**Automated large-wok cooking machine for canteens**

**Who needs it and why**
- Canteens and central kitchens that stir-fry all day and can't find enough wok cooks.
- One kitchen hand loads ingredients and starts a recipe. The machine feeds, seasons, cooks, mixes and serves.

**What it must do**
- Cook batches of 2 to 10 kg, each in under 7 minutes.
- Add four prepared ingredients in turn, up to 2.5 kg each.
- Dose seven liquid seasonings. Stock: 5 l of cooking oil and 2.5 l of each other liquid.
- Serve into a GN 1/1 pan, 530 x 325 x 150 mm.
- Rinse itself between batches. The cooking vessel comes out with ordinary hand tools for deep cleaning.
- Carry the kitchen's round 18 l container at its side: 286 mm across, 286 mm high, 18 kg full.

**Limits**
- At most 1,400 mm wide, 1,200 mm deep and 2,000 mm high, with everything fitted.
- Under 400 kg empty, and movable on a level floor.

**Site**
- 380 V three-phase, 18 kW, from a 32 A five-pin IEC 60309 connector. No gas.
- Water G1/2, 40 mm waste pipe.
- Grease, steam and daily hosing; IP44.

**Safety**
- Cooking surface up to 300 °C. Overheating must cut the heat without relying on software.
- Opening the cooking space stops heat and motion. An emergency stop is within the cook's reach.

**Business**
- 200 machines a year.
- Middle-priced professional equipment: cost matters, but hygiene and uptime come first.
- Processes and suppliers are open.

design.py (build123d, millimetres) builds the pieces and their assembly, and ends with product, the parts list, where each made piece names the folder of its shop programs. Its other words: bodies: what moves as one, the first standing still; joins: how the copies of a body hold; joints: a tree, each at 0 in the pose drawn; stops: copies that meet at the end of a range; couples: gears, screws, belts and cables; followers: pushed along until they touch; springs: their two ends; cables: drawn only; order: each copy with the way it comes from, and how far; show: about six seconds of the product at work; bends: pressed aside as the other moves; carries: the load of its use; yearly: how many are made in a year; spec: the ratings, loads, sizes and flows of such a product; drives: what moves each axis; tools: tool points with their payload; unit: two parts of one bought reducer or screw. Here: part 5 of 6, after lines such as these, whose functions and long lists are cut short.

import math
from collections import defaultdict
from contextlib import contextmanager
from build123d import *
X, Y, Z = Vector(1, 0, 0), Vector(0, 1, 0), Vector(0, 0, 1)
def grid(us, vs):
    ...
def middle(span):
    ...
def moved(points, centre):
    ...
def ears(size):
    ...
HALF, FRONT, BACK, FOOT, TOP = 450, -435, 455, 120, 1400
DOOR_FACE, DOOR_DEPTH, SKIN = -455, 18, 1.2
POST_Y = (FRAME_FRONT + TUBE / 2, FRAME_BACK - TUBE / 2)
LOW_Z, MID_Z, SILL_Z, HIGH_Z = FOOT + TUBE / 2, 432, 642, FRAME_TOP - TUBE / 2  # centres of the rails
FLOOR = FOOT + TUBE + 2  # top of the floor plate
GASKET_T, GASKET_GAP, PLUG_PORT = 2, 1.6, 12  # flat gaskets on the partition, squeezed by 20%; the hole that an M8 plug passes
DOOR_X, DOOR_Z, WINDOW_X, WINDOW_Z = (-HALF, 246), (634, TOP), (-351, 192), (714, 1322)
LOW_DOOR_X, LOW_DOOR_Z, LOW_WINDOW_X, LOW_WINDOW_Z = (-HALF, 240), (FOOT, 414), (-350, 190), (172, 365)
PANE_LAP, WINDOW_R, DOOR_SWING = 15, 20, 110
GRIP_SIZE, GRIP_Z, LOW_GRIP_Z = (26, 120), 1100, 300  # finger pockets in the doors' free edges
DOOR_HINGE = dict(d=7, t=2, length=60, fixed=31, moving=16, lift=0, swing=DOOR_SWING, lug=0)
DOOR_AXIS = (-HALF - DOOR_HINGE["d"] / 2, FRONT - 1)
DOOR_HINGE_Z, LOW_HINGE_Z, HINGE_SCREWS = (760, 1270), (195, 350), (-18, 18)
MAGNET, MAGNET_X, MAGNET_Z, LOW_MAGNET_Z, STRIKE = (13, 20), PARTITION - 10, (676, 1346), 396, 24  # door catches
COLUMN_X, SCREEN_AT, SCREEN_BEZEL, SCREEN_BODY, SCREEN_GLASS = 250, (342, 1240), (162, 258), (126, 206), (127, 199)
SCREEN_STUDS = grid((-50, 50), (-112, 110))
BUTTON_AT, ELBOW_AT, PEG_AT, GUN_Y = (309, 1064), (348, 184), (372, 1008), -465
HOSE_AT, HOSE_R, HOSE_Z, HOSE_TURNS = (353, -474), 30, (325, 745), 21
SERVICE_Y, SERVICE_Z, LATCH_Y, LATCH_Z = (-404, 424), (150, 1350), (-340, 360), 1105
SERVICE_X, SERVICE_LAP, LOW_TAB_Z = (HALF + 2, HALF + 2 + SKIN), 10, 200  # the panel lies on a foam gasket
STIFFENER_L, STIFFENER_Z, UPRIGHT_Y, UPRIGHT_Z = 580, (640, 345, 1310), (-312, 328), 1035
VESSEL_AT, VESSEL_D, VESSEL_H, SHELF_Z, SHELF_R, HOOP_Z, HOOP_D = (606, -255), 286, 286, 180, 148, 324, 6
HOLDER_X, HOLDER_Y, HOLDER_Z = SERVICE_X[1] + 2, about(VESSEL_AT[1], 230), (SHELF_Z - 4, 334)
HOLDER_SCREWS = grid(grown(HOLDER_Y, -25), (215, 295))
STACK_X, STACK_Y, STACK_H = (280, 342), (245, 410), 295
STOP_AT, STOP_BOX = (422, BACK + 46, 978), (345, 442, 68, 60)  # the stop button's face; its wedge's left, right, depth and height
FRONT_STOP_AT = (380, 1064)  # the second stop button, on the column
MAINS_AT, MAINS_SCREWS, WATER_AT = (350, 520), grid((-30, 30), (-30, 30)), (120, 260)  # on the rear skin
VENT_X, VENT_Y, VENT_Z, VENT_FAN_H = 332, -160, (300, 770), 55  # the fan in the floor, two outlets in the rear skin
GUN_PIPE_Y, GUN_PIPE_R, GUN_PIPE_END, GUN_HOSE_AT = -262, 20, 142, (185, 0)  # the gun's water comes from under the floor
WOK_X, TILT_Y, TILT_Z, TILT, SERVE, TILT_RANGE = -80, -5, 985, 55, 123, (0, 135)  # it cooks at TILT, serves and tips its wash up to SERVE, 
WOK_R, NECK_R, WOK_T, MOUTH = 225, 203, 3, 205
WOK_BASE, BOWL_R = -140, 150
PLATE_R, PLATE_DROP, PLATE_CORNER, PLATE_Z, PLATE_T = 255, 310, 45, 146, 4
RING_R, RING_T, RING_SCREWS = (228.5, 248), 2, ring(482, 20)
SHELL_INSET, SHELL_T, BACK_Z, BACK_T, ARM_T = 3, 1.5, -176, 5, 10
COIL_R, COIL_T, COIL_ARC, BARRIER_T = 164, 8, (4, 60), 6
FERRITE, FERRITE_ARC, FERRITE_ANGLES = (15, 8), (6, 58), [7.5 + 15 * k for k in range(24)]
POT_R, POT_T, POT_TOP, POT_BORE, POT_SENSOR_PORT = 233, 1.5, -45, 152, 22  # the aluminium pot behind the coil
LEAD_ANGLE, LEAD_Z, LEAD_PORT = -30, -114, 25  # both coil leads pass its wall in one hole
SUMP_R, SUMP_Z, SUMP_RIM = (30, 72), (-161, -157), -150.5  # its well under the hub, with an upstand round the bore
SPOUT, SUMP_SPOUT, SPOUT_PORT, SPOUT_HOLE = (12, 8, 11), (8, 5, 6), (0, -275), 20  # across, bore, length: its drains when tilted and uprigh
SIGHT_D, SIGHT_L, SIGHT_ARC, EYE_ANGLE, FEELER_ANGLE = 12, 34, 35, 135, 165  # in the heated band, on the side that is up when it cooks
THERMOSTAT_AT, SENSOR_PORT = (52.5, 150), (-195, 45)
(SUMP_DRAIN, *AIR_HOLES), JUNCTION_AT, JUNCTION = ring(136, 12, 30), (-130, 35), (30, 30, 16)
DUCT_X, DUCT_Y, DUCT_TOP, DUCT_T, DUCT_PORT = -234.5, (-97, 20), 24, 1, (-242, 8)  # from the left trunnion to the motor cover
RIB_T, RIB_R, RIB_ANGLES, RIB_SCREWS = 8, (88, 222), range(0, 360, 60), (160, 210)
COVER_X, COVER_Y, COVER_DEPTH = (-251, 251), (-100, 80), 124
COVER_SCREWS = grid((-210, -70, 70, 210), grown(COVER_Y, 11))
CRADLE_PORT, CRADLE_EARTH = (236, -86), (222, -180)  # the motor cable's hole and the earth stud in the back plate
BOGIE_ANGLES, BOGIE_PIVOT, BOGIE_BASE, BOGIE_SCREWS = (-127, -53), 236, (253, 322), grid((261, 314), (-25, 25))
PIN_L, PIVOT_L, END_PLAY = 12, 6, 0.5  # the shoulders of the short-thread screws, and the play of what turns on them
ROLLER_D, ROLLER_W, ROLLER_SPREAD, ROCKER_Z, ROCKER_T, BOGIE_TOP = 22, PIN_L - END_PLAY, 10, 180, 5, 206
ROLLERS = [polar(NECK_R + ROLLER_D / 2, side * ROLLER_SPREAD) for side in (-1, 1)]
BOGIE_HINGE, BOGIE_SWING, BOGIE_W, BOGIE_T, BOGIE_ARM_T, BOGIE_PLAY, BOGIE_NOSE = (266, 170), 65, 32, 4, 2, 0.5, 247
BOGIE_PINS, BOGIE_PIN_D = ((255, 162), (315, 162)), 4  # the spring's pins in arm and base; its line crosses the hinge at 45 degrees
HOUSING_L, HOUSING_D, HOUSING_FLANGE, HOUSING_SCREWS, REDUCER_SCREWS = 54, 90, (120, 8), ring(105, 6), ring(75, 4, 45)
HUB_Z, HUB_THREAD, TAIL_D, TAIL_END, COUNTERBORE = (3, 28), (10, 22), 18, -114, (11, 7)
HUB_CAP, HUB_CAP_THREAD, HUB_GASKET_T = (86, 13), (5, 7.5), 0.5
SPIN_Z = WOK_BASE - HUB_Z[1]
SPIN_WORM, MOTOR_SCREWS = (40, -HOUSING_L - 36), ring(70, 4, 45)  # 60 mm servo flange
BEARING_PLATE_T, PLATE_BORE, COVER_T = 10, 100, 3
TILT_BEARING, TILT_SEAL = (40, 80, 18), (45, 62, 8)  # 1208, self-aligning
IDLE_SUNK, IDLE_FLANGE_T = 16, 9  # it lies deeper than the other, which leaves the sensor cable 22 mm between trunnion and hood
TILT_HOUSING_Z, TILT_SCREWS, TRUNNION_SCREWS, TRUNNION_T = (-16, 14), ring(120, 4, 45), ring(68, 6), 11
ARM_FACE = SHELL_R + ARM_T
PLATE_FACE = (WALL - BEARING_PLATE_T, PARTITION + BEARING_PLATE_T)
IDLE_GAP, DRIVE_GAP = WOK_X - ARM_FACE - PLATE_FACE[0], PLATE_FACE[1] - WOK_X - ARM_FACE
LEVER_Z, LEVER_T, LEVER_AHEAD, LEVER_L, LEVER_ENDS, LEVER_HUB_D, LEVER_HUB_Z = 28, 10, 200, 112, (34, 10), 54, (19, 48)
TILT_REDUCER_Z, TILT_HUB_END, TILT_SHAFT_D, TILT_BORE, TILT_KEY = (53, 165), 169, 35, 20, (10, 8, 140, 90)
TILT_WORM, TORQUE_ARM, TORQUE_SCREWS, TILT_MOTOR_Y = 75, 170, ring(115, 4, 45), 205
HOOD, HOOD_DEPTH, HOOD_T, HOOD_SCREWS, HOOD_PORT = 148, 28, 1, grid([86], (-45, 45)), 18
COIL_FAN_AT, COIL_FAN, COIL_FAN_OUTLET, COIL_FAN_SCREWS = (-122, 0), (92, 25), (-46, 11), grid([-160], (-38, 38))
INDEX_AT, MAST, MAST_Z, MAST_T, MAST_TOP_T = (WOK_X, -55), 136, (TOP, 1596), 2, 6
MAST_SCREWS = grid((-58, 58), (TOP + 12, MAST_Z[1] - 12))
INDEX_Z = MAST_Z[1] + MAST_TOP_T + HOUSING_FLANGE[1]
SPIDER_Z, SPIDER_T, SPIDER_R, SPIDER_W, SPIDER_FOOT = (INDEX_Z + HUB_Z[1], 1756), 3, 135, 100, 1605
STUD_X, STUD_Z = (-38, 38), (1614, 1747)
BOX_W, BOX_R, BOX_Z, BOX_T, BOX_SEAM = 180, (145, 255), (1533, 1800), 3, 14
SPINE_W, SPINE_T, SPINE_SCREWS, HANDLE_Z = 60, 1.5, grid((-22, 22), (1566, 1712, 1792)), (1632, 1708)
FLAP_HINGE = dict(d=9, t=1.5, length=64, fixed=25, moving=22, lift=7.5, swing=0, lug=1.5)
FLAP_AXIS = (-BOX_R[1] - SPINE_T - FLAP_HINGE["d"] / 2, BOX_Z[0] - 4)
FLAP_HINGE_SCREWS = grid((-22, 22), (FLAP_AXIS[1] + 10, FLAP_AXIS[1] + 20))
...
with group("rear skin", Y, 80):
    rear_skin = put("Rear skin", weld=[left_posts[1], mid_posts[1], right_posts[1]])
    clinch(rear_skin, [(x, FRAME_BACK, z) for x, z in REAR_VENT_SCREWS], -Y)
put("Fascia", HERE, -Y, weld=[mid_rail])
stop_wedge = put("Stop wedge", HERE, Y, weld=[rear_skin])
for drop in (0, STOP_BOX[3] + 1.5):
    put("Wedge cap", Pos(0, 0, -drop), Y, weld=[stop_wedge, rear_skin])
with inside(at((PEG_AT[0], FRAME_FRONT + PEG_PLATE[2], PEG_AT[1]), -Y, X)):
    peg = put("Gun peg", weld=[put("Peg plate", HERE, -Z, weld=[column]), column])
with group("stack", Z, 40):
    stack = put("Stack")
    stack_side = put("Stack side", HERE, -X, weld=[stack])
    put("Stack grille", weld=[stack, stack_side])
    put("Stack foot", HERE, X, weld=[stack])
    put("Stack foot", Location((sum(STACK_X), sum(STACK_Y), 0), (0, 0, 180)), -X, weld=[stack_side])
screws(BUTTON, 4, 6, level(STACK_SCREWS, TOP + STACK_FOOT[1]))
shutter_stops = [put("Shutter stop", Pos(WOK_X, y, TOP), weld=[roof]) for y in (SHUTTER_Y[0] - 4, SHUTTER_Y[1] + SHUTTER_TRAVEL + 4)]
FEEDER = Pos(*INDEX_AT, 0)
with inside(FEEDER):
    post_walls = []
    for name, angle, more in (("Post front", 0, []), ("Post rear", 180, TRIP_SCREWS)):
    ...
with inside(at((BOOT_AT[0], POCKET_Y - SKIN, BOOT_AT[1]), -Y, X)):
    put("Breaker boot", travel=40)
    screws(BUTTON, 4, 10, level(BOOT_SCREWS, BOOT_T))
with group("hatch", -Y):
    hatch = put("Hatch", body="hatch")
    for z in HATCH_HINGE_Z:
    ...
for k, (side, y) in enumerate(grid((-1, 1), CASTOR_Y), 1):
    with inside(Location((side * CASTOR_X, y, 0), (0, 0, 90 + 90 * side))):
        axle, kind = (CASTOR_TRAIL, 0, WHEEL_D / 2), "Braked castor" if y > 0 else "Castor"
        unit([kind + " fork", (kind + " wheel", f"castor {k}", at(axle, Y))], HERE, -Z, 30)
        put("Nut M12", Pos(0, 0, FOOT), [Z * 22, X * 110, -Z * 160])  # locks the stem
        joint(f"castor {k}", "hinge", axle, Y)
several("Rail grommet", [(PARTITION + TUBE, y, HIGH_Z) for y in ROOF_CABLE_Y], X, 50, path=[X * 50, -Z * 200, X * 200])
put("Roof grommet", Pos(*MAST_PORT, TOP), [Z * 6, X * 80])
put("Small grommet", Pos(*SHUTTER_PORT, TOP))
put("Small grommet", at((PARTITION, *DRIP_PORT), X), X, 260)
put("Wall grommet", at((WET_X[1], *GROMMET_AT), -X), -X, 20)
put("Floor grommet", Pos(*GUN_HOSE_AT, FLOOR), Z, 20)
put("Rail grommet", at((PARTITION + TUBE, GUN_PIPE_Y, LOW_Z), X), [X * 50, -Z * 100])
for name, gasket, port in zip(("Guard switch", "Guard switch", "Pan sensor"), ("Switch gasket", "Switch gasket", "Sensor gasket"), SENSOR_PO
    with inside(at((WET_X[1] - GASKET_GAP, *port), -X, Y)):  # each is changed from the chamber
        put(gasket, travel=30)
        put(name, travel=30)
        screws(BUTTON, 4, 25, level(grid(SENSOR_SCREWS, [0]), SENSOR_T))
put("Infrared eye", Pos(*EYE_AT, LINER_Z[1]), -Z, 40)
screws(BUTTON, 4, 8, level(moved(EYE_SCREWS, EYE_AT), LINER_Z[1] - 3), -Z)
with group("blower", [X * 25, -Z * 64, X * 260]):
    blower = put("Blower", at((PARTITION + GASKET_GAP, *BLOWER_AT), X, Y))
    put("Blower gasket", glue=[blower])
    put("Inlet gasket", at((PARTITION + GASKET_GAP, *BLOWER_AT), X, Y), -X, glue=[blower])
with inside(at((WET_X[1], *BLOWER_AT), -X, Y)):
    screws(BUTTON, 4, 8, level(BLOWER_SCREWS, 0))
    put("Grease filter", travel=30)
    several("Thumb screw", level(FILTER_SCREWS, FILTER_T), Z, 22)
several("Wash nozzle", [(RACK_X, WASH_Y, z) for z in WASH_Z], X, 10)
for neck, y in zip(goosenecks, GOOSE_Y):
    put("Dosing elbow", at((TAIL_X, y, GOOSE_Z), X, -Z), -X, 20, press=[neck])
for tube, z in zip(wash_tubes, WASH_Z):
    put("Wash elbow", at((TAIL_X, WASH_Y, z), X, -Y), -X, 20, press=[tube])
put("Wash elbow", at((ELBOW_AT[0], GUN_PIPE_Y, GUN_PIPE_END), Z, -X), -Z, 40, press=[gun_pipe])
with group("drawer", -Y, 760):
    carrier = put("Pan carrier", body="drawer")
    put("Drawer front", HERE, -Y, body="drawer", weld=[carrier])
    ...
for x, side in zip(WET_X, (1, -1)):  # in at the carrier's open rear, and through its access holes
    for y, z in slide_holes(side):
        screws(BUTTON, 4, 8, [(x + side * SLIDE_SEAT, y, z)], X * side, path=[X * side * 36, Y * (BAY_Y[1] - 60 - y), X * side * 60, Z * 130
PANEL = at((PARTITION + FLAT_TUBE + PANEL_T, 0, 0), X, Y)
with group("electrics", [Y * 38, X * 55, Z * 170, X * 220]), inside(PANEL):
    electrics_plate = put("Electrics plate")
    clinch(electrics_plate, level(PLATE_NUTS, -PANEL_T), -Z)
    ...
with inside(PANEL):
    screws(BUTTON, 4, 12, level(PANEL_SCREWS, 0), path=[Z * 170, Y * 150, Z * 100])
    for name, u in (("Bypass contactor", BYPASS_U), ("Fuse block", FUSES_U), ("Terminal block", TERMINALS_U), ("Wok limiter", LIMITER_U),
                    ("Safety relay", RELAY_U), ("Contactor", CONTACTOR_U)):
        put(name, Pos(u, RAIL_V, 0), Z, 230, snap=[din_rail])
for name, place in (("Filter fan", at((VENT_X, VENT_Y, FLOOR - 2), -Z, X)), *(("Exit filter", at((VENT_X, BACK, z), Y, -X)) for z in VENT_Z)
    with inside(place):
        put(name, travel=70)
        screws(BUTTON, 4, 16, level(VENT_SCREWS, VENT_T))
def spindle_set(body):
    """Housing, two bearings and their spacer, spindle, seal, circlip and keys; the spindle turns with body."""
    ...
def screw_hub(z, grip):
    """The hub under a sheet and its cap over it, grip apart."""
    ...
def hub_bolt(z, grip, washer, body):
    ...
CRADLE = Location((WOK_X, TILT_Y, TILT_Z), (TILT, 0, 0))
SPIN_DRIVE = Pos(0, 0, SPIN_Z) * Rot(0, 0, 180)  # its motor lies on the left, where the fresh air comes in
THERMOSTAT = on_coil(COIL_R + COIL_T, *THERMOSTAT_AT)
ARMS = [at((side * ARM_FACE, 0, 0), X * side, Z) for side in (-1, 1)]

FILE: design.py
with group("cradle", [Z * 42, -Y * 820]), inside(CRADLE, "tilt"):
    back_plate = put("Back plate")
    earth_stud(back_plate, (*CRADLE_EARTH, BACK_Z), Z)
    shell = put("Cradle shell", weld=[back_plate])  # TIG, all round
    put("Air duct", HERE, [X * 30, Z * 340], weld=[back_plate, shell])
    mouth_plate = put("Mouth plate", weld=[shell])
    for place, way in zip(ARMS, (-X, X)):
        put("Cradle arm", place, way, weld=[back_plate, shell])
    with inside(Pos(0, 0, SPIN_Z)):
        with group("wok spindle", Z, 450):
            spindle_set("spin")
        screws(CAP, 5, 14, level(HOUSING_SCREWS, 0))
    with inside(SPIN_DRIVE):
        worm_at = at(SPIN_MOTOR_AT, X)
        spin_gears = unit(["Spin reducer", ("Spin worm wheel", "spin", Rot(0, 0, 180)), ("Spin worm", "spin rotor", worm_at)], HERE, -Z, 80)
        screws(CAP, 6, 55, level(REDUCER_SCREWS, -COUNTERBORE[1]))
        with inside(worm_at):
            spin_motor = unit(["Spin motor", ("Spin rotor", "spin rotor")], HERE, Z, 40)
            screws(CAP, 5, 16, level(MOTOR_SCREWS, 8))
            joint("spin rotor", "hinge", (0, 0, 0), Z)
    put("Sensor junction", at((*JUNCTION_AT, BACK_Z - BACK_T), -Z, X), -Z, 140)
    screws(BUTTON, 4, 6, level(moved(ears(JUNCTION), JUNCTION_AT), BACK_Z - BACK_T - 2), -Z, path=[-Z * 140])
    put("Field screen", HERE, Z, 340)
    put("Screen grommet", Rot(0, 0, LEAD_ANGLE) * at((POT_R - POT_T, 0, LEAD_Z), -X), [Vector(polar(-30, LEAD_ANGLE)), Z * 300])
    ribs = [put("Coil rib", Rot(0, 0, angle) * Rot(90, 0, 0), Z, 340) for angle in RIB_ANGLES]
    screws(BUTTON, 4, 16, level(RIB_HOLES, BACK_Z - BACK_T), -Z)
    with group("coil", Z, 350):  # bonded and sealed with high-temperature silicone
        coil = put("Coil")
        barrier = put("Heat barrier", glue=[coil])
        for angle in FERRITE_ANGLES:
            put("Ferrite bar", Rot(0, 0, angle), -Z, glue=[coil])
        with inside(THERMOSTAT):
            put("Coil thermostat", travel=20, glue=[coil])
        with inside(SIGHTS[0]):
            put("Wok eye", travel=30, glue=[barrier])
        with inside(SIGHTS[1]):
            feeler, ribbon = unit(["Wok feeler", "Feeler ribbon"], HERE, Z, 40)
            join("glue", feeler, barrier, ribbon)
    join("glue", coil, *ribs)
    join("glue", barrier, mouth_plate)
    several("Cradle grommet", level([CRADLE_PORT, SENSOR_PORT, SPOUT_PORT], BACK_Z - BACK_T), -Z, 20)
    several("Duct grommet", level([DUCT_PORT], BACK_Z - BACK_T), -Z, 20)
    put("Motor cover", HERE, -Z, 140)
    screws(BUTTON, 4, 6, level(COVER_SCREWS, BACK_Z - BACK_T - SKIN), -Z)
    several("Cover grommet", level([SUMP_DRAIN], BACK_Z - BACK_T - COVER_DEPTH), -Z, 20)
    with group("mouth ring", Z, 40):
        put("Mouth collar", weld=[put("Mouth ring")])
    screws(BUTTON, 4, 6, level(RING_SCREWS, PLATE_Z + PLATE_T + RING_T))
    with group("wok", Z, 400), inside(HERE, "spin"):
        wok = put("Wok")
        put("Drip ring", weld=[wok])
        for angle in (30, 150, 270):
            put("Wok rib", Rot(0, 0, angle) * Rot(90, 0, 0), [Vector(*polar(-40, angle), 40), Z * 330], weld=[wok])
        put("Hub gasket", Pos(0, 0, WOK_BASE + WOK_T))  # from here on, after the firing
        screw_hub(SPIN_Z, WOK_T + HUB_GASKET_T)
    hub_bolt(SPIN_Z, WOK_T + HUB_GASKET_T, "Wok seal", "spin")
    joint("spin", "hinge", (0, 0, 0), Z)
    rollers, springs, bogie_stops = [], [], []
    for k, angle in enumerate(BOGIE_ANGLES, 1):
        bogie, rocker = f"bogie {k}", f"rocker {k}"
        arm_pin, cheek_pin, hinge = (Vector(u, 0, z) for u, z in (*BOGIE_PINS, BOGIE_HINGE))
        with inside(Rot(0, 0, angle)):
            with group(f"bogie base {k}", Z, 40):
                bogie_base = put("Bogie base")
                cheeks = [put("Bogie cheek", Pos(0, v, 0), weld=[bogie_base]) for v in (CHEEK_V, -CHEEK_V - BOGIE_T)]
                put("Cheek pin", at(cheek_pin - Y * BOGIE_PIN_L["Cheek pin"] / 2, Y), Y, 45, press=cheeks)
            screws(BUTTON, 4, 8, level(BOGIE_SCREWS, BOGIE_FOOT))
            joint(bogie, "hinge", hinge, Y, range=[0, BOGIE_SWING])
            with group(bogie, Z, 60), inside(HERE, bogie):
                bogie_arm = put("Bogie arm")
                put("Arm pin", at(arm_pin - Y * BOGIE_W / 2, Y), Y, 40, press=[bogie_arm])
                put("Bogie spacer", Pos(BOGIE_PIVOT, 0, SPACER_Z), -X, 40)
                put("Bogie cap", Pos(BOGIE_PIVOT, 0, BOGIE_TOP))
                screws(BUTTON, 5, 14, [(BOGIE_PIVOT, 0, BOGIE_TOP + 3)])
                joint(rocker, "hinge", (BOGIE_PIVOT, 0, ROCKER_Z + ROCKER_T / 2), Z, range=[-rocker_turn(), rocker_turn()], holds_by="load",
                      after={bogie: BOGIE_SWING})  # the wok's neck sets it
                with group(rocker, -X, 50), inside(HERE, rocker):
                    rocker_plate = put("Rocker")
                    put("Rocker shim", Pos(BOGIE_PIVOT, 0, ROCKER_Z + ROCKER_T), travel=10)
                    for u, v in ROLLERS:
                        name = f"roller {len(rollers) + 1}"
                        rollers.append(put("Roller", Pos(u, v, ROCKER_Z + ROCKER_T + END_PLAY / 2), body=name))
                        put("Shoulder screw", Pos(u, v, ROCKER_Z + ROCKER_T))
                        joint(name, "hinge", (u, v, ROCKER_Z + ROCKER_T + PIN_L / 2), Z)
                put("Pivot screw", at((BOGIE_PIVOT, 0, SPACER_Z), -Z), -Z, 30)
            for side in (-Y, Y):
                put("Pivot screw", at(hinge + side * BOGIE_W / 2, side), side, 30, bogie)
                put("Nut M5", at(hinge + side * (BOGIE_W / 2 - BOGIE_ARM_T), -side), [-side * 6, X * 80], body=bogie)
            hooks = [arm_pin + X * BOGIE_PIN_D / 2, cheek_pin - X * BOGIE_PIN_D / 2]
            springs.append({"copy": put("Bogie spring", at(hooks[0], X), [Z * 12, X * 80]), "from": ["tilt", spot(hooks[1])],
                            "to": [bogie, spot(hooks[0])]})
            bogie_stops += [{"joint": bogie, "at": 0, "between": [rollers[-1], wok]}, {"joint": bogie, "at": BOGIE_SWING, "between": [bogie_arm, bogie_base]},
                            *({"joint": rocker, "at": side * rocker_turn(), "between": [rocker_plate, bogie_arm]} for side in (-1, 1))]

# Trunnions and bearings go in from both sides. The self-aligning bearings take up what welding leaves out of line.
# Each is pressed on by its inner ring and slides into its housing; the cover locates the right one, and the left one floats as the cradle grows.
trunnions = []
for name, housing_name, arm, side, sunk, shift in (("Idle trunnion", "Idle housing", ARMS[0], IDLE_SIDE, IDLE_SUNK, IDLE_SHIFT),
                                                   ("Drive trunnion", "Tilt housing", ARMS[1], DRIVE_SIDE, 0, 0)):
    with inside(CRADLE * arm, "tilt"):
        trunnions.append(put(name, travel=120))
        screws(CAP, 8, 20, level(TRUNNION_SCREWS, TRUNNION_T))
    with inside(side):
        with group(name + " housing", Z, 230):
            tilt_housing = put(housing_name)
            put("Housing O-ring", Pos(0, 0, middle(O_GROOVE)), -Z, 20, snap=[tilt_housing])
            put("Tilt seal", at((0, 0, TILT_HOUSING_Z[0] - sunk + TILT_SEAL[2]), -Z), -Z, press=[tilt_housing])
        join("press", unit([("Tilt bearing inner", "tilt"), "Tilt bearing outer"], Pos(0, 0, TILT_SEAT + shift), Z, 220)[0], trunnions[-1])
        put("Bearing circlip", Pos(0, 0, TILT_HOUSING_Z[1] + shift), Z, 200, "tilt", snap=trunnions[-1:])
        if shift:
            several("Housing washer", level(TILT_SCREWS, IDLE_FLANGE_T), Z, 30)
            screws(CAP, 8, 20, level(TILT_SCREWS, IDLE_FLANGE_T + 1.6))
        else:
            put("Bearing cover", travel=200)
            screws(CAP, 8, 25, level(TILT_SCREWS, TILT_HOUSING_Z[1] + COVER_T))
with inside(IDLE_SIDE):  # dry air from the pumps' room cools the spin drive, the spindle and then the coil, and keeps the chamber's steam out of the cradle
    put("Coil fan", travel=40)
    screws(CAP, 4, 30, level(COIL_FAN_SCREWS, COIL_FAN[1]))
    with group("air hood", Z, 40):
        put("Air hood")
        put("Hood grommet", at((0, HOOD / 2, HOOD_PORT), Y), Y, 20)
    screws(BUTTON, 4, 8, level(HOOD_SCREWS, HOOD_T))
with inside(DRIVE_SIDE):
    KEYED = Rot(0, 0, 90 + TILT)
    several("Proximity switch", level(LIMITS, 0), Z, 20)
    with inside(KEYED, "tilt"):
        put("Tilt key", Pos(key_floor(TILT_KEY, TILT_SHAFT_D), 0, TILT_KEY[3]), X, 20, press=trunnions[1:])
        with group("stop lever", Z, 170):
            put("Stop lever", weld=[put("Lever hub", Pos(0, 0, LEVER_HUB_Z[0]))])
    worm_at = at(TILT_MOTOR_AT, X)
    with group("tilt drive", Z, 240):
        tilt_gears = unit(["Tilt reducer", ("Tilt worm wheel", "tilt", KEYED), ("Tilt worm", "tilt rotor", worm_at)])
        put("Torque arm", HERE, -Z)
        screws(CAP, 8, 20, level(TORQUE_SCREWS, TORQUE_Z), -Z)
        with inside(worm_at):
            tilt_motor = unit(["Tilt motor", ("Tilt rotor", "tilt rotor")], HERE, Z, 40)
            screws(CAP, 5, 16, level(MOTOR_SCREWS, 8))
            joint("tilt rotor", "hinge", (0, 0, 0), Z)
    put("Torque washer", Pos(-TORQUE_ARM, 0, TORQUE_Z + 6))
    screws(BOLT, 12, 25, [(-TORQUE_ARM, 0, TORQUE_Z + 8.5)])
    put("Cable sleeve", Pos(0, 0, DRIVE_END - DRIVE_GAP), Z, 20, "tilt", press=trunnions[1:])
    put("Shaft circlip", Pos(0, 0, TILT_HUB_END + 0.1), Z, 20, "tilt", snap=trunnions[1:])

# Dosing and water
pumps = []
for k, x in enumerate(TANK_X, 1):
    with inside(at((x, PUMP_Y, PUMP_Z), -Y, X)):
        pumps.append(unit(["Pump", ("Pump rotor", f"pump {k}")], HERE, Z, 90))
        screws(CAP, 4, 35, level(PUMP_SCREWS, 30))
        joint(f"pump {k}", "hinge", (0, 0, 0), Z)
for name, centre, holes_ in (("Booster pump", BOOSTER_AT, BOOSTER_SCREWS), ("Valve block", VALVE_AT, VALVE_SCREWS)):
    put(name, Pos(*centre, FLOOR), [Z * 10, -X * 600])
    screws(BUTTON, 4, 8, level(moved(holes_, centre), FLOOR + 3), path=[Z * 100, -X * 620])
through_panel(["Water inlet"], "Inlet nut", at((WATER_AT[0], BACK, WATER_AT[1]), Y, X), way=[-Z * 130, -X * 620])
with inside(at((MAINS_AT[0], BACK, MAINS_AT[1]), Y, X)):
    put("Mains inlet")
    screws(BUTTON, 4, 10, level(MAINS_SCREWS, 4))
    several("Nut M4", level(MAINS_SCREWS, -SKIN), -Z, 12, path=[-Z * 75, X * 200])
put("Hose elbow", at((ELBOW_AT[0], FRONT, ELBOW_AT[1]), -Y, X), -Y, 30)
through_panel(["Start button", "Start button cap"], "Button nut", at((BUTTON_AT[0], FRONT, BUTTON_AT[1]), -Y))
with inside(STOP_FACE):
    stop_button, from_bay = unit(["Stop button", "Stop mushroom"], HERE, Z, 30)[0], [-Z * 150, (Y + Z) * 177]
    put("Stop nut", at((0, 0, -1.5), -Z), from_bay)
    put("Stop contacts", HERE, from_bay, snap=[stop_button])
with inside(FRONT_STOP):
    front_button, from_column = unit(["Stop button", "Stop mushroom"], HERE, Z, 30)[0], [-Z * 130, X * 250]
    put("Stop nut", at((0, 0, -SKIN), -Z), from_column)
    put("Stop contacts", HERE, from_column, snap=[front_button])
with inside(at((SCREEN_AT[0], FRONT, SCREEN_AT[1]), -Y, X)):
    unit(["Screen", "Screen glass"], HERE, Z, 50)
    several("Nut M4", level(SCREEN_STUDS, -SKIN), -Z, 12, path=[-Z * 130, -Y * 40, X * 250])

# Shutter
with group("shutter", Z, 30):
    shutter = put("Shutter", body="shutter")
    shutter_rack = put("Shutter rack", body="shutter", weld=[shutter])
put("Shutter guide", at((SHUTTER_X[0], GUIDE_Y[0], TOP), Y, -X), -X, 30)
put("Shutter guide", at((SHUTTER_X[1], GUIDE_Y[1], TOP), -Y, X), X, 30)
screws(BUTTON, 4, 10, level(ROOF_NUTS[:6], TOP + 6))
with inside(Pos(*PINION_AT, 0)):
    with group("shutter bracket"):
        clinch(put("Shutter bracket"), level(SHUTTER_EARS, SHUTTER_SHELF - 2), -Z)
    screws(BUTTON, 4, 6, level(SHUTTER_FOOT, TOP + 2))
    with inside(Pos(0, 0, SHUTTER_SHELF)):
        with group("shutter drive", Z, 30):
            shutter_motor = unit(["Shutter motor", ("Shutter shaft", "shutter pinion")])
            pinion = put("Shutter pinion", HERE, -Z, 20, "shutter pinion", glue=shutter_motor[1:])  # retaining compound keeps it from sliding off
        screws(BUTTON, 4, 8, level(SHUTTER_EARS, 3))
        joint("shutter pinion", "hinge", (0, 0, 0), Z)
joint("shutter", "slide", (WOK_X, middle(SHUTTER_Y), middle(SHUTTER_Z)), Y, range=[0, SHUTTER_TRAVEL])

# Feeder
catches, flap_stops = [], []
with inside(FEEDER):
    with inside(Pos(0, 0, INDEX_Z)):
        with group("index drive", Z, 230):
            spindle_set("index")
            index_motor = unit(["Index motor", ("Index output", "index")], HERE, -Z)
            screws(CAP, 6, 55, level(REDUCER_SCREWS, -COUNTERBORE[1]))
        screws(CAP, 5, 14, level(HOUSING_SCREWS, 0))
    several("Proximity switch", level([HOME_AT], MAST_Z[1] + MAST_TOP_T), Z, 20)
    with inside(at((0, MAST / 2, TRIP_Z), Y, X)):
        trip = unit(["Trip solenoid", ("Trip plunger", "trip")], HERE, Z, 30)
        screws(BUTTON, 4, 8, level(TRIP_SCREWS, 3))
        joint("trip", "slide", (0, 0, 0), Z, range=[0, TRIP_STROKE])
    for angle in (0, 180):
        with inside(Rot(0, 0, angle)):
            put("Post cover", HERE, X, 30)
            screws(BUTTON, 4, 6, [(MAST / 2, y, z) for y, z in MAST_SCREWS], X)
    joint("index", "hinge", (0, 0, INDEX_Z), Z)
    studs = []
    with group("carousel", Z, 60), inside(HERE, "index"):
        carousel = put("Carousel")
        walls = []
        for angle in range(0, 360, 90):
            with inside(Rot(0, 0, angle)):
                walls.append(put("Carousel wall", HERE, -Y, weld=[carousel]))
                studs.append(several("Hanger stud", [(x, -SPIDER_R, z) for x, z in grid(STUD_X, STUD_Z)], -Y, 10))
                join("weld", walls[-1], *studs[-1])
        put("Home flag", Pos(0, math.hypot(*HOME_AT), SPIDER_Z[0] - HOME_FLAG[1]), -Z, weld=[carousel])
        screw_hub(INDEX_Z, SPIDER_T)
        put("Carousel top", weld=walls)
    hub_bolt(INDEX_Z, SPIDER_T, "Hub washer", "index")
    for k in range(1, 5):
        hung, flap, catch = f"box {k}", f"flap {k}", f"catch {k}"
        with inside(Rot(0, 0, 90 * (k - 1)), hung), group(hung, [Z * KEYHOLE, -Y * 30, Z * 420]):
            box = put("Box")
            hanger = put("Box hanger", HERE, Y, 30)
            joint(hung, "slide", (0, -SPIDER_R, middle(STUD_Z)), Z, "index", range=[0, KEYHOLE + 3.5], lifts_off=True)  # on its keyholes
            bracket = put("Catch bracket", HERE, Y, 30)
            several("Hanger rivet", [(x, HANGER_T - BOX_R[0], z) for x, z in HANGER_RIVETS], Y, 10)
            several("Catch rivet", [(x, CATCH_BACK, z) for x, z in CATCH_RIVETS], Y, 10)
            spring_ends = [(0, y, CATCH_SPRING_Z) for y in (CATCH_BACK, CATCH_SEAT)]
            springs.append({"copy": put("Catch spring", at(spring_ends[0], Y), Y, 30), "from": [hung, spot(spring_ends[0])],
                            "to": [catch, spot(spring_ends[1])]})
            catches.append(put("Catch", HERE, Y, 40, catch))
            put("Shoulder screw", at((PIN_L / 2, *CATCH_PIVOT), -X), -X, 25)
            several("Nut M5", [(PIN_L / 2 + 2, *CATCH_PIVOT)], X, 10)
            joint(catch, "hinge", (0, *CATCH_PIVOT), X, range=[0, CATCH_TURN])
            put("Spine backing", HERE, Z, 280)
            with group(f"spine {k}", -Y, 30):
                put("Spine")
                put("Handle", HERE, -Y)
                screws(BUTTON, 5, 10, [(0, -BOX_R[1], z) for z in HANDLE_Z], Y)
            screws(BUTTON, 4, 10, [(x, -BOX_R[1] - SPINE_T, z) for x, z in SPINE_SCREWS], -Y)
            with group(flap, -Y, 30):
                flap_sheet = put("Flap", body=flap)
                for n in range(FLAP_RIBS):  # spot welded
                    rib_at = ((n - (FLAP_RIBS - 1) / 2) * FLAP_RIB_PITCH, FLAP_FACE + FLAP_T, middle(FLAP_FLAT))
                    put("Flap rib", at(rib_at, Y, Z), Y, 20, flap, weld=[flap_sheet])
                put("Flap keeper", KEEPER_AT, FLAP_OUT, body=flap, weld=[flap_sheet])
                flap_hinge, flap_leaf = unit(["Flap hinge", ("Flap hinge leaf", flap)], at((0, *FLAP_AXIS), X, Z), -Y)
                join("weld", flap_leaf, flap_sheet)  # spot welded
            screws(BUTTON, 4, 10, [(x, -BOX_R[1] - SPINE_T - FLAP_HINGE["t"], z) for x, z in FLAP_HINGE_SCREWS], -Y)
            joint(flap, "hinge", (0, *FLAP_AXIS), X, range=[0, 90], holds_by="hand", after={"trip": TRIP_STROKE} if k == 3 else {catch: CATCH_TURN})
            flap_stops += [{"joint": hung, "at": 0, "between": [hanger, studs[k - 1][0]]},
                           {"joint": flap, "at": 0, "between": [flap_leaf, flap_hinge]}, {"joint": flap, "at": 90, "between": [flap_sheet, box]},
                           {"joint": catch, "at": 0, "between": [catches[-1], box]},
                           {"joint": catch, "at": CATCH_TURN, "between": [catches[-1], bracket]}]

# Tanks, doors and the left skin
for x, liquid in zip(TANK_X, LIQUIDS):
    tank, dip_tube, _ = unit(["Oil tank" if x == TANK_X[-1] else "Sauce tank", ("Dip tube", None, Pos(*DIP_AT, 0)), liquid], Pos(x, 0, TANK_Z[0]),
                             -Y, 320)
    join("press", dip_tube, tank)
    join("rests", tank, tank_tray)


def door_hinges(door, body, heights):
    for z in heights:
        fixed, leaf = unit(["Door hinge", ("Door hinge leaf", body)], at((*DOOR_AXIS, z), Z, Y), -X)
        join("weld", leaf, door)
    return {"joint": body, "at": DOOR_SWING, "between": [door, fixed]}


def door_catches(door, body, heights, strike):
    magnets = [put("Door catch", at((MAGNET_X, DOOR_IN, z), Y), Y, body=body, glue=[door]) for z in heights]
    joint(body, "hinge", (*DOOR_AXIS, sum(heights) / len(heights)), -Z, range=[0, DOOR_SWING], holds_by=[magnets[0], strike])
    return {"joint": body, "at": 0, "between": [magnets[0], strike]}


with group("chamber door", -Y):
    door = put("Chamber door", body="door")
    door_grip = put("Door grip", Pos(DOOR_X[1], 0, GRIP_Z), Y, body="door", weld=[door])
    door_liner = put("Door liner", HERE, Y, body="door", weld=[door, door_grip])
    door_stops = [door_hinges(door, "door", DOOR_HINGE_Z), door_catches(door, "door", MAGNET_Z, strikes[0])]
    pane = put("Door pane", HERE, Y, body="door", glue=[put("Door glazing", HERE, Y, body="door", glue=[door])])
    put("Pane gasket", HERE, Y, body="door", glue=[pane])  # bedded in silicone
    put("Door seal", HERE, Y, body="door", glue=[door_liner])
    put("Door target", Pos(WET_X[1] - 2, DOOR_BACK, SWITCH_PORTS[0][1]), Y, body="door", glue=[door_liner])
with group("seasoning door", -Y):
    low_door = put("Seasoning door", body="seasoning door")
    put("Door grip", Pos(LOW_DOOR_X[1], 0, LOW_GRIP_Z), Y, body="seasoning door", weld=[low_door])
    door_stops += [door_hinges(low_door, "seasoning door", LOW_HINGE_Z), door_catches(low_door, "seasoning door", [LOW_MAGNET_Z], strikes[2])]
    put("Seasoning pane", HERE, Y, body="seasoning door", glue=[put("Seasoning glazing", HERE, Y, body="seasoning door", glue=[low_door])])
screws(BUTTON, 4, 12, [(-HALF - DOOR_HINGE["t"], POST_Y[0], z) for z in HINGE_SCREW_Z], -X)
put("Left skin", HERE, -X, 30)
screws(BUTTON, 4, 10, [(-HALF, y, z) for y, z in LEFT_SCREWS], -X)

# Service panel, side holder, spray gun. The holder's screws also pin the panel, so the live bay opens only with a tool.
with group("service panel", X):
    service_panel = put("Service panel")
    stiffeners = [put("Panel stiffener", place, -X, weld=[service_panel])  # spot welded
                  for place in (*(Pos(SERVICE_X[0], middle(SERVICE_Y), z) for z in STIFFENER_Z),
                                *(Location((SERVICE_X[0], y, UPRIGHT_Z), (90, 0, 0)) for y in UPRIGHT_Y))]
    earth_stud(stiffeners[0], (SERVICE_X[0] - SKIN, *PANEL_EARTH), -X)
    put("Panel gasket", HERE, -X, glue=[service_panel])
screws(BUTTON, 6, 10, [(SERVICE_X[1], LATCH_Y[1], LOW_TAB_Z)], X)
for y in LATCH_Y:
    join("press", *unit(["Panel latch", "Panel latch lever"], at((SERVICE_X[1], y, LATCH_Z), X, Y), X, 20))
with group("side holder", X):
    holder = put("Holder bracket")
    shelf = put("Holder shelf", HERE, X, 300, weld=[holder])
    rim = put("Holder rim", Pos(*VESSEL_AT, SHELF_Z), Z, weld=[shelf])
    hoop = put("Holder hoop", Pos(HOLDER_X, VESSEL_AT[1], HOOP_Z), Z, weld=[holder])
    put("Hoop stay", Pos(*moved([polar(HOOP_R, -22)], VESSEL_AT)[0], SHELF_Z + RIM_Z[1]), X, weld=[rim, hoop])
screws(BUTTON, 5, 10, [(HOLDER_X, y, z) for y, z in HOLDER_SCREWS], X)
join("rests", unit(["Vessel", "Vessel strainer"], Pos(*VESSEL_AT, SHELF_Z), Z, 170)[0], shelf)
GUN_AT = at((PEG_AT[0], GUN_Y, PEG_AT[1]), -Y, X)
gun = unit(["Spray gun", ("Gun nozzle", None, at(GUN_BACK, BARREL))], GUN_AT, [Z * 2.5, -Y * 40])[0]
join("rests", gun, peg)

# 380 V three-phase, 29 A, 4 x 6 mm2: inlet, breaker (32 A, 30 mA), contactor, EMC filter with varistors, rectifier.
# Earth: from the inlet to the electrics plate, and from a stud each to the terminal block, the frame, the service panel, the cradle and the 24 V return.
# 540 V link, 34 A: rectifier, precharge resistor with its bypass, choke, link capacitor, IGBT half bridge with snubber, resonant capacitors;
#   two litz leads through the right trunnion to the coil, whose return passes the current transformer before it parts to the two capacitors.
#   The link charges through 47 ohm, with 12 A at most and no overshoot; the bypass closes 0.3 s after the contactor and drops with it.
#   The bleed resistor takes the link under 60 V in 2.1 s.
# 230 V: a 4 A fuse feeds the 24 V supply; behind the contactor a 10 A fuse feeds the tilt and spin drives (9 A peak each at their motors).
# 24 V, 14.6 A: the control board, which fuses each of its branches, and the fuse block. The block's 2 A feeds the safety relay and, through its contacts,
#   the coils of contactor and bypass, by way of the wok limiter, and both channels of the two drives' safe torque off; its 4 A feeds the stepper drive.
#   Two more contacts switch the board's SAFE rail (6.3 A: pumps, shutter, trip, gate board) and its WASH rail (5 A: booster, valves).
# Two stop buttons in series, door switch and drawer switch: two channels to the safety relay. The start button's second contact resets it,
#   in series with the contactor's mirror contact, so a welded contactor blocks the next start. The tilt brake closes without power.
# Tilt motor: tilt drive, one cable for the phases and one for brake and encoder. Spin motor: spin drive, through the right trunnion.
# Its Hall sensors, the wok's eye and feeler and the coil's thermistor and cut-out: one cable through the left trunnion, between two junction boxes.
#   The eye goes to the control board, the feeler to the wok limiter, which drops the contactor at 320 C without any software.
# Index motor and its encoder: stepper drive, with step and direction from the control board.
# Control board: seven pumps, five valves, booster, blower, four fans and the trip solenoid on MOSFETs; the shutter motor on an H bridge, with its encoder;
#   inputs for start button, two tilt limits, index home, pan sensor, both infrared thermometers, coil thermistor and safety relay; RS-485 to screen and drives.
# Gate board: it parts the 24 V side from the link and is fed through the coil's 180 C cut-out and the bypass's auxiliary contact. It holds the gates off
#   without power, on desaturation and at 250 A peak, and gives the control board the coil current, its zero crossings, the heat sink's temperature and a fault line.
# A cable of several cores is drawn as one, to the middle of its terminals
cables = []
POWER, SIGNAL, LITZ, EARTH, HOSE, WATER = "black rubber", "#70757a plastic", "#b8541e plastic", "#7fae2a plastic", "#e4e2d8 plastic", "#2a62b8 plastic"


def course(d, corners, carried=0):
    """Points and headings along straight runs with round bends; the first few corners may ride on the cradle."""
    corners = [Vector(p) for p in corners]
    runs = [b - a for a, b in zip(corners, corners[1:])]
    way = [(0, corners[0], runs[0])]
    for k, (a, b) in enumerate(zip(runs, runs[1:]), 1):
        room = min(a.length / (1 + (k > 1)), b.length / (1 + (k < len(runs) - 1))) - 0.2
        a, b, quarter = a.normalized(), b.normalized(), math.radians(a.get_angle(b)) / 4
        if quarter < 0.005:
            way.append((k, corners[k], a))
        else:
            reach = min(4 * d * math.tan(2 * quarter), room)
            way += [(k, corners[k] - a * reach, a), (k, corners[k] + (b - a).normalized() * reach * math.tan(quarter), a + b),
                    (k, corners[k] + b * reach, b)]
    way.append((len(runs), corners[-1], runs[-1]))
    return [["tilt" if k < carried else "cabinet", [round(v, 2) for v in p], [round(v, 4) for v in heading.normalized()]] for k, p, heading in way]


def cable(d, finish, *corners, carried=0):
    cables.append({"d": d, "finish": finish, "through": course(d, corners, carried)})


def on_panel(centre, offset=(0, 0), height=0):
    return (PANEL * Pos(centre[0] + offset[0], centre[1] + offset[1], height)).position


def on_sink(centre, offset, height):
    return on_panel(moved([centre], SINK_AT)[0], offset, SINK[2] + height)


def out_to(point, x):
    """The point moved across the bay to a lane."""
    return Vector(x, *tuple(point)[1:])


def link(d, finish, a, b, lane, *via):
    """From one terminal's face to another's, along a lane in front of them; via: (y, z) in that lane."""
    cable(d, finish, a, out_to(a, lane), *((lane, *p) for p in via), out_to(b, lane), b)


plug = {name: on_panel(BOARD_AT, place, BOARD_LIFT + BOARD_T) for name, place in PLUGS.items()}
gate_plug = {name: on_sink(GATE_AT, place, BOARD_LIFT + BOARD_T) for name, place in GATE_PLUGS.items()}
rectifier_pin, igbt_pin, precharge_pin, bleed_pin = ([on_sink(centre, p, height) for p in pins] for centre, pins, height in (
    (RECTIFIER_AT, RECTIFIER_PINS, 30), (IGBT_AT, IGBT_PINS, 33), (PRECHARGE_AT, BLEED_PINS, 21), (BLEED_AT, BLEED_PINS, 21)))
resonant_pin, link_pin = ([on_panel(centre, p, CAPACITOR_H) for centre in centres for p in CAPACITOR_PINS] for centres in (RESONANT_AT, [LINK_AT]))
contactor, relay, limiter, terminal, fuses, bypass = (on_panel((u, RAIL_V), height=RAIL_H + size[2]) for u, size in (
    (CONTACTOR_U, CONTACTOR), (RELAY_U, RELAY), (LIMITER_U, LIMITER), (TERMINALS_U, TERMINALS), (FUSES_U, FUSES), (BYPASS_U, CONTACTOR)))
*driven, mains_filter, choke, junction = (on_panel(centre, height=size[2]) for centre, size in CASES.values())
supply, tilt_drive, spin_drive, stepper_drive = (face + Y * 0.25 * size[0] for face, (_, size) in zip(driven, CASES.values()))
breaker = on_panel((BREAKER_U - RAIL_H - BREAKER[2] / 2, BREAKER_AT[1]), height=BREAKER_AT[0])
breaker_in, breaker_out = breaker - Z * BREAKER[1] / 2, breaker + Z * BREAKER[1] / 2

# Mains and generator
cable(16, POWER, (MAINS_AT[0], BACK - 24, MAINS_AT[1]), (MAINS_AT[0], breaker.Y, MAINS_AT[1]), out_to(breaker_in, MAINS_AT[0]))
earth = {name: on_panel(place, height=14) for name, place in EARTH_AT.items()}
inlet_earth = Vector(MAINS_AT[0] - 12, BACK - 24, MAINS_AT[1] + 14)
cable(5, EARTH, inlet_earth, inlet_earth - Y * 30, (310, 372, 575), out_to(earth["inlet"], 290), earth["inlet"])
link(5, EARTH, earth["terminal"], terminal - Y * 24 - Z * 10, 312, (-330, 640), (terminal.Y - 24, 640))
cable(5, EARTH, earth["frame"], out_to(earth["frame"], FLOOR_EARTH[0]), (*FLOOR_EARTH, FLOOR + 60), (*FLOOR_EARTH, FLOOR + 16))
link(5, EARTH, earth["panel"], Vector(SERVICE_X[0] - SKIN - 16, *PANEL_EARTH), 404, (-330, 230), (PANEL_EARTH[0] + 30, 230))  # with slack to set the panel aside
cable(11, POWER, breaker_out + X * 16, breaker_out + X * 16 + Z * 150, (400, -220, 858), (400, -220, 755), contactor + Z * 15)
cable(7, POWER, breaker_out - X * 20, breaker_out - X * 20 + Z * 120, (330, terminal.Y - 20, 828), (330, terminal.Y - 20, 750),
      terminal - Y * 20 + Z * 10)
link(11, POWER, contactor - Z * 15, mains_filter + Vector(0, -30, 60), 400, (contactor.Y, 480))
link(11, POWER, mains_filter + Vector(0, 30, -60), rectifier_pin[1], 408)
link(5, POWER, rectifier_pin[3], link_pin[0], 392)
link(3, LITZ, rectifier_pin[4], precharge_pin[0], 384)
link(3, LITZ, precharge_pin[1], choke - Y * 20, 380)
cable(5, LITZ, rectifier_pin[4], out_to(rectifier_pin[4], 392), (392, 40, 420), (366, 36, 490), (366, 36, 690), out_to(bypass + Y * 18 - Z * 15, 366),
      bypass + Y * 18 - Z * 15)
link(5, LITZ, bypass - Z * 15, choke - Y * 20, 366, (bypass.Y, 560))
link(5, LITZ, choke + Y * 20, link_pin[1], 330, (10, 490))
for k, finish in enumerate((POWER, LITZ)):
    link(3, finish, link_pin[k], bleed_pin[k], 376)
    link(7, finish, link_pin[k], igbt_pin[1 + k], 410)
    link(7, finish, igbt_pin[1 + k], resonant_pin[3 * k], 399)
link(7, LITZ, resonant_pin[1], resonant_pin[2], 318)
link(4, SIGNAL, on_panel(PICKUP_AT, (0, -10), PICKUP_W + 19), gate_plug["current"], 372)
for name, dy in (("high gate", 20), ("low gate", -20)):
    link(3, SIGNAL, gate_plug[name], on_sink(IGBT_AT, (dy, 22), 26), 382)
link(3, SIGNAL, on_sink(SINK_SENSOR_AT, (0, -12), 5), gate_plug["sink"], 388)
link(6, SIGNAL, plug["generator"], gate_plug["control"], 386, (plug["generator"].Y, 402), (gate_plug["control"].Y - 40, 402))

# Supplies and the stop circuit
link(6, POWER, terminal + Y * 20 - Z * 10, supply + Z * 40, 312, (terminal.Y + 20, 670))
link(5, POWER, contactor + Y * 20 - Z * 10, terminal - Z * 10, 396)
link(7, POWER, terminal + Y * 20 + Z * 10, tilt_drive - Z * 60, 405, (-70, 666))
link(7, POWER, tilt_drive - Z * 45, spin_drive - Z * 45, 398)
link(7, POWER, supply + Y * 30 - Z * 10, plug["supply"], 292, (124, 610), (plug["supply"].Y, 610))
link(4, EARTH, on_panel(SUPPLY_AT, (-95, 35), SUPPLY[2]), earth["supply"], 284)
link(5, POWER, relay + Y * 9 - Z * 7, stepper_drive - Z * 45, 388, (relay.Y + 9, 625), (stepper_drive.Y, 625))
link(6, POWER, supply + Y * 15 + Z * 45, fuses - Z * 10, 340, (70, 650), (fuses.Y, 650))
link(6, POWER, fuses + Z * 10, relay - Z * 24, 380, (fuses.Y, 680), (relay.Y, 680))
link(6, POWER, relay - Z * 14, plug["safety"], 386, (plug["safety"].Y, 700))
link(5, POWER, relay - Y * 16 - Z * 22, plug["wash"], 372, (relay.Y - 16, 660), (plug["wash"].Y, 620), (plug["wash"].Y, 510))
link(4, SIGNAL, relay + Y * 17 + Z * 2, limiter + Z * 2, 368)
link(4, SIGNAL, limiter + Z * 18, contactor + Y * 20 + Z * 20, 366, (limiter.Y, 800), (contactor.Y + 20, 800))
link(4, SIGNAL, contactor + Y * 20, relay - Y * 16, 368)
link(4, SIGNAL, contactor + Y * 8 + Z * 20, bypass - Y * 18 + Z * 20, 358, (contactor.Y + 8, 812), (bypass.Y - 18, 812))
link(4, SIGNAL, bypass - Y * 18 - Z * 15, plug["coil"], 358, (bypass.Y - 18, 660), (plug["coil"].Y, 600))
link(5, SIGNAL, relay + Y * 17 + Z * 12, tilt_drive + Z * 12, 392)
link(5, SIGNAL, tilt_drive + Z * 25, spin_drive + Z * 25, 392)
link(5, SIGNAL, plug["drives"], tilt_drive - Z * 25, 394, (plug["drives"].Y, 705))
link(5, SIGNAL, tilt_drive - Z * 10, spin_drive - Z * 10, 394)
link(4, SIGNAL, plug["stepper"], stepper_drive - Z * 25, 328, (plug["stepper"].Y, 632), (250, 632), (250, 705))
cable(5, SIGNAL, *((STOP_FACE * Pos(0, 0, z)).position for z in (-46, -80)), (365, 395, STOP_AT[2]), (365, 395, 870), (392, relay.Y, 870),
      (392, relay.Y, 764), relay + Z * 24)
cable(4, SIGNAL, *((FRONT_STOP * Pos(0, 0, z)).position for z in (-46, -80)), (394, -200, FRONT_STOP_AT[1]), (394, -200, 780),
      (394, relay.Y - 17, 752), relay + Z * 12 - Y * 17)
door_switch, drawer_switch, pan_sensor = (Vector(WET_X[1] - GASKET_GAP, *port) for port in SENSOR_PORTS)
link(4, SIGNAL, door_switch, relay + Z * 16 - Y * 8, 386, (-185, SWITCH_PORTS[0][1]), (-185, 790))
cable(4, SIGNAL, drawer_switch, out_to(drawer_switch, 226), (226, drawer_switch.Y, 630), (226, 392, 630), (414, 392, 595), (414, -140, 595),
      (414, -140, 715), (414, relay.Y, 748), relay + Z * 8)
start_button = Vector(BUTTON_AT[0], FRONT + 36, BUTTON_AT[1])
cable(4, SIGNAL, start_button + Z * 5, start_button + Vector(0, 60, 5), (378, -205, BUTTON_AT[1] + 5), (378, -205, 830), (378, relay.Y - 17, 764),
      relay + Z * 24 - Y * 17)

# Tilt motor, limits, blower, fans, screen and start button
tilt_motor_at = (DRIVE_SIDE * Pos(TILT_MOTOR_AT)).position
link(7, POWER, tilt_drive + Z * 45, tilt_motor_at + Vector(30, 90, 0), 402, (290, 775))
link(6, SIGNAL, tilt_drive + Z * 62, tilt_motor_at + Vector(27, 140, 0), 412, (340, 792))
for name, (y, z), way, past in (("low limit", LIMITS[0], -Z, 846), ("high limit", LIMITS[1], Z, 1135)):
    switch = (DRIVE_SIDE * Pos(y, z, 20)).position + way * 6
    cable(4, SIGNAL, switch, (switch.X, switch.Y, past), (420, switch.Y - 60, past), (420, plug[name].Y, past - 20), out_to(plug[name], 420),
          plug[name])
link(5, POWER, plug["blower"], (STACK_X[1] + 48, *BLOWER_AT), 426, (plug["blower"].Y, BLOWER_AT[1]))
for k, v in enumerate(FAN_V, 1):
    link(3, POWER, plug[f"fan {k}"], on_panel((FAN_U - FAN_T / 2, v), height=FAN_W + 40), 336, (plug[f"fan {k}"].Y, v))
filter_fan = Vector(VENT_X - 52, VENT_Y + 52, FLOOR - 2 + VENT_FAN_H)
cable(3, POWER, filter_fan, filter_fan + Z * 200, out_to(plug["filter fan"], filter_fan.X), plug["filter fan"])
cable(4, SIGNAL, pan_sensor, out_to(pan_sensor, 226), (226, pan_sensor.Y, 495), *((x, PANEL_U[0] - 12, 495) for x in (226, 300)),
      out_to(plug["pan"], 300), plug["pan"])
for name, d, end in (("screen", 6, Vector(SCREEN_AT[0] + 30, FRONT + 36, SCREEN_AT[1] - 70)), ("start", 4, start_button - Z * 5)):
    cable(d, SIGNAL, plug[name], out_to(plug[name], 372), (372, plug[name].Y, end.Z), end + Y * 60, end)

# Power goes into the cradle through the right trunnion, behind the heat barrier, with a hanging loop that takes the twist
def in_cradle(*points):
    return [(CRADLE * Pos(Vector(p))).position for p in points]


def by_leads(*points):
    return [(*polar(r, LEAD_ANGLE), z) for r, z in points]


def down_to(end, lane):
    return [*([(lane, end.Y, 700)] * (end.Z < 700)), out_to(end, lane), end]


motor_side = (SPIN_DRIVE * Pos(SPIN_INPUT + SPIN_MOTOR_L - 40, *SPIN_WORM)).position
outer_end, inner_end = (on_bowl(COIL_R + COIL_T, arc) for arc in (46, COIL_ARC[0] + 1))
pickup = on_panel(PICKUP_AT, height=PICKUP_W)
through_pickup = [(424, 290, 700), (424, 290, 572), (pickup.X, 290, 572), (pickup.X, 290, pickup.Z),
                  *((x, resonant_pin[1].Y, pickup.Z) for x in (pickup.X, 330)), out_to(resonant_pin[1], 330), resonant_pin[1]]
for d, finish, (y, z), within, lane, rest in (
        (8, LITZ, (-4.3, 2.4), [*by_leads(outer_end, (282, outer_end[1])), (242, -44, -100), (239, -6, -56)], (424, -20), down_to(igbt_pin[0], 424)),
        (8, LITZ, (4.3, 2.4), [*by_leads(inner_end, (122, -169), (160, -160), (200, LEAD_Z - 5), (282, LEAD_Z - 5)), (242, -30, -116), (239, 6, -66)],
         (424, 10), through_pickup),
        (6, POWER, (2, -5.2), [motor_side - Y * 30, (motor_side.X, CRADLE_PORT[1] - 4, motor_side.Z), (*CRADLE_PORT, motor_side.Z), (*CRADLE_PORT, -148),
                               (240, 18, -132), (238, 16, -50)], (420, 30), down_to(spin_drive + Z * 50, 420)),
        (4, EARTH, (-4.2, -5.2), [(*CRADLE_EARTH, BACK_Z + 16), (*CRADLE_EARTH, -80), (246, -40, -70), (247, -14, -24)], (416, -10),
         down_to(earth["cradle"], 416))):
    bore = in_cradle(*((x, y, z) for x in (within[-1][0], ARM_FACE + DRIVE_END - 34)))
    cable(d, finish, *in_cradle(*within), *bore, out_to(bore[1], lane[0] + 8), (*lane, 850), *rest, carried=len(within) + 2)

# The heat barrier's two drains end outside the cradle
spout = (SPOUT_AT * Pos(0, 0, SPOUT[2])).position
spout_way = Plane(SPOUT_AT).z_dir
cable(SPOUT[0], HOSE, *in_cradle(spout, spout + spout_way * (SPOUT_PORT[1] - spout.Y) / spout_way.Y, (*SPOUT_PORT, BACK_Z - BACK_T - 6)), carried=3)
cable(SUMP_SPOUT[0], HOSE, *in_cradle(*((*SUMP_DRAIN, z) for z in (SUMP_Z[0] - SUMP_SPOUT[2], BACK_Z - BACK_T - COVER_DEPTH - 6))), carried=2)

# The cradle's sensors meet in a junction box in the motor cover
def from_coil(place, length, across, *via):
    """A lead from a sensor on the coil's back, and down through the back plate."""
    port = moved([across], SENSOR_PORT)[0]
    return [*((place * Pos(0, 0, z)).position for z in (length, length + 12)), *via, (*port, BACK_Z + (16 if via else 7)), (*port, BACK_Z - 46)]


cradle_junction = Vector(*JUNCTION_AT, BACK_Z - BACK_T - JUNCTION[2])
for d, lead, socket in (
        (4, [motor_side + Y * 30, (motor_side.X, 20, motor_side.Z), (JUNCTION_AT[0] + 9, JUNCTION_AT[1] - 9, motor_side.Z + 14)], (9, -9)),
        (3, from_coil(SIGHTS[0], SIGHT_L, (1, 4), (-182, 92, -158)), (9, 9)),
        (3, from_coil(SIGHTS[1], SIGHT_L, (2, -3)), (-9, -9)),
        (4, from_coil(THERMOSTAT, 6, (-3.5, 0), (-206, 62, -128)), (-9, 9))):
    end = cradle_junction + Vector(socket)
    cable(d, SIGNAL, *in_cradle(*lead, end - Z * 25, end), carried=len(lead) + 2)
link(5, SIGNAL, junction + Vector(0, 9, 9), spin_drive - Z * 60, 408, (-110, 560), (-110, 610), (spin_drive.Y, 610))
link(4, SIGNAL, junction + Vector(0, 9, -9), limiter - Z * 14, 340, (-104, 400), (-104, 660), (limiter.Y, 695))
link(4, SIGNAL, junction + Vector(0, -9, -9), plug["coil"], 290, (-182, 400), (-182, 500), (-180, 545))
link(4, SIGNAL, junction + Vector(0, -9, 9), plug["wok eye"], 274, (-167, 430), (-162, 490))

# Over the ceiling to the feeder
mast_port, eye = Vector(*MAST_PORT, HIGH_Z), Vector(EYE_AT[0] + 9, EYE_AT[1], HIGH_Z)
home, solenoid = Vector(*moved([HOME_AT], INDEX_AT)[0], MAST_Z[1] - 1), Vector(INDEX_AT[0] + 13, INDEX_AT[1] + MAST / 2 - 11, TRIP_Z)
for d, finish, start, lane, y, rest in (
        (4, SIGNAL, plug["eye"], 402, ROOF_CABLE_Y[0], [(120, ROOF_CABLE_Y[0], HIGH_Z), eye + X * 60, eye]),
        (5, POWER, stepper_drive + Z * 45, 412, ROOF_CABLE_Y[2],
         [(120, ROOF_CABLE_Y[2], HIGH_Z), mast_port + X * 60 - Y * 6, mast_port - Y * 6, mast_port - Y * 6 + Z * 56,
          mast_port + Vector(-19.5, -6, 56)]),
        (4, POWER, plug["trip"], 408, ROOF_CABLE_Y[1] - 3,
         [(120, ROOF_CABLE_Y[1] - 3, HIGH_Z), mast_port + X * 50 + Y * 2, mast_port + Y * 2, mast_port + Y * 2 + Z * 100, solenoid + X * 24 - Z * 50,
          solenoid + X * 24, solenoid]),
        (4, SIGNAL, plug["home"], 414, ROOF_CABLE_Y[1] + 3,
         [(120, ROOF_CABLE_Y[1] + 3, HIGH_Z), mast_port + X * 50 + Y * 8, mast_port + Y * 8, mast_port + Y * 8 + Z * 80, home - Z * 70, home]),
        (5, POWER, plug["shutter"], 432, ROOF_CABLE_Y[3],
         [(170, ROOF_CABLE_Y[3], HIGH_Z), (130, SHUTTER_PORT[1], HIGH_Z), (*SHUTTER_PORT, HIGH_Z), (*SHUTTER_PORT, TOP + 36),
          (PINION_AT[0] + 21, PINION_AT[1], TOP + 36)])):
    cable(d, finish, start, out_to(start, lane), (lane, start.Y, 900), (lane, min(start.Y, 180), 1140), (400, y, 1300), (380, y, HIGH_Z), *rest)

# Through the grommets to the pumps and valves, and under the basin to the coil fan and, through the left trunnion, the cradle's sensors
def by_hood(*points):
    return [(IDLE_SIDE * Pos(p)).position for p in points]


def under_basin(y):
    return [(PLATE_FACE[0] - HOOD_PORT, y, z) for z in (700, 383)] + [(110, y, 383)]


sensor_lead = [*in_cradle(cradle_junction, cradle_junction - Z * 44, (*DUCT_PORT, cradle_junction.Z - 44), (*DUCT_PORT, -70), (DUCT_PORT[0], 0, 0),
                          (-ARM_FACE - 30, 0, 0)),
               *by_hood((0, -4, -30), (0, -4, HOOD_PORT), (0, 130, HOOD_PORT)), *under_basin(TILT_Y)[1:]]
fan_lead = [*by_hood(*((COIL_FAN_AT[0], v, HOOD_PORT) for v in (COIL_FAN[0] / 2, 180))), *under_basin(TILT_Y - 10)]
ends = [(junction, 6, sensor_lead, 6), (plug["coil fan"], 3, fan_lead, 0)]
ends += [(plug[f"pump {k}"], 4, [(x, PUMP_Y + 76, PUMP_Z), (x, 60 - 6 * k, PUMP_Z)], 0) for k, x in enumerate(TANK_X, 1)]
ends += [(plug["booster"], 5, [(BOOSTER_AT[0], BOOSTER_AT[1] - 50, FLOOR + 45), (BOOSTER_AT[0], 66, FLOOR + 45)], 0),
         (plug["valves"], 5, [(VALVE_AT[0] + VALVE_PORTS[-1], VALVE_AT[1] - 14, FLOOR + 66), (VALVE_AT[0] + VALVE_PORTS[-1], 74, FLOOR + 66)], 0)]
for (end, d, rest, carried), (across, up) in zip(ends, grid((-9, -3, 3, 9), (0, 6, -6))):
    hole, wet, dry = on_panel(GROMMET_AT, (across, up)), 185 + across, 318 + up
    cable(d, SIGNAL if carried else POWER, *rest, (wet, tuple(rest[-1])[1], hole.Z), out_to(hole, wet), out_to(hole, dry),
          *([(dry, end.Y, 430)] * (end.Z > 430)), out_to(end, dry), end, carried=carried)

# Seasoning hoses
for k, (x, y) in enumerate(zip(TANK_X, GOOSE_Y)):
    dip, (inlet, outlet) = Vector(x + DIP_AT[0], DIP_AT[1], TANK_Z[1] + 10), (Vector(x + u, PUMP_Y - PUMP_PORT[1], PUMP_Z + PUMP_PORT[0])
            for u in PUMP_PORTS)
    cable(8, HOSE, dip, dip + Z * 32, (inlet.X, inlet.Y, dip.Z + 32), inlet)
    riser, run = 100 + 13 * k, 1065 + 11 * k
    cable(8, HOSE, outlet, outlet + Z * 34, (outlet.X, riser, outlet.Z + 34), (RISER_X, riser, outlet.Z + 34), (RISER_X, riser, run),
          (RISER_X, y, run), (RISER_X, y, GOOSE_Z - ELBOW_LEG))

# Water: inlet, booster, valve block, five wash sprayers and the gun
booster_in, booster_out = (Vector(BOOSTER_AT[0] + side * 52, BOOSTER_AT[1] + 90, FLOOR + 45) for side in (1, -1))
valve_in, valve_free = (Vector(VALVE_AT[0] + x, VALVE_AT[1] + 32, FLOOR + 22) for x in VALVE_PORTS[::-4])
cable(12, WATER, (WATER_AT[0], BACK - 28, WATER_AT[1]), (WATER_AT[0], 380, WATER_AT[1]), booster_in + Vector(60, 85, 20), booster_in + X * 60,
      booster_in)
cable(12, WATER, booster_out, booster_out - X * 50, valve_in + Vector(124, 100, 0), valve_in + Y * 100, valve_in)
gun_feed = Vector(ELBOW_AT[0] - ELBOW_LEG, GUN_PIPE_Y, GUN_PIPE_END + RISER_X - TAIL_X)
cable(8, WATER, valve_free, valve_free + Y * 130, (60, 362, 184), (GUN_HOSE_AT[0], 362, 200), (*GUN_HOSE_AT, 200), (*GUN_HOSE_AT, FOOT + 6),
      (GUN_HOSE_AT[0] - 10, GUN_PIPE_Y + 90, FOOT + 6), *((x, GUN_PIPE_Y, LOW_Z) for x in (GUN_HOSE_AT[0] - 10, 272)), gun_feed - X * 20, gun_feed)
condensate = Vector(middle(STACK_X), BLOWER_AT[0], BLOWER_AT[1] - 96)
cable(5, HOSE, condensate, (condensate.X, *DRIP_PORT), (WET_X[1] - 4, *DRIP_PORT))
for k, (x, z) in enumerate(zip(VALVE_PORTS, WASH_Z)):
    port, riser, run = Vector(VALVE_AT[0] + x, VALVE_AT[1] - 32, FLOOR + 22), WASH_Y - 64 - 12 * k, FLOOR + 70 - 12 * k
    cable(8, WATER, port, port - Y * (36 + 12 * k), (RISER_X, port.Y - 36 - 12 * k, run), (RISER_X, riser, run), (RISER_X, riser, z),
          (RISER_X, WASH_Y - ELBOW_LEG, z))


def coiled_hose():
    """From the elbow up through the coil to the gun's grip."""
    elbow, grip = Vector(ELBOW_AT[0], FRONT - ELBOW_OUT, ELBOW_AT[1] + 34), (GUN_AT * Pos(GRIP_TOP + GRIP * GRIP_L)).position
    rise, count = (HOSE_Z[1] - HOSE_Z[0]) / HOSE_TURNS, 6 * HOSE_TURNS - 2
    turns = [(Vector(*moved([polar(HOSE_R, 180 + 60 * k)], HOSE_AT)[0], HOSE_Z[0] + rise * k / 6),
              Vector(*polar(2 * math.pi * HOSE_R, 270 + 60 * k), rise)) for k in range(count)]
    way = [(elbow, Z), (elbow + Z * 66, Z), *turns, (grip - Vector(6, -6, 50), Z), (grip, Vector(-GRIP.X, 0, -GRIP.Y))]
    return [["cabinet", [round(v, 2) for v in p], [round(v, 4) for v in heading.normalized()]] for p, heading in way]


cables.append({"d": 10, "finish": BLACK, "through": coiled_hose()})

def copies(name, piece):
    return [place * piece for place in places[name]]


if __name__ == "__main__":
    assembly = Compound(children=[
        *copies("Side rail", make_side_rail()),  # Side rail
        *copies("Hinge post", make_hinge_post()),  # Hinge post
        *copies("Skin post", make_skin_post()),  # Skin post
        *copies("Cross rail", make_cross_rail()),  # Cross rail
        *copies("Post", make_post()),  # Post
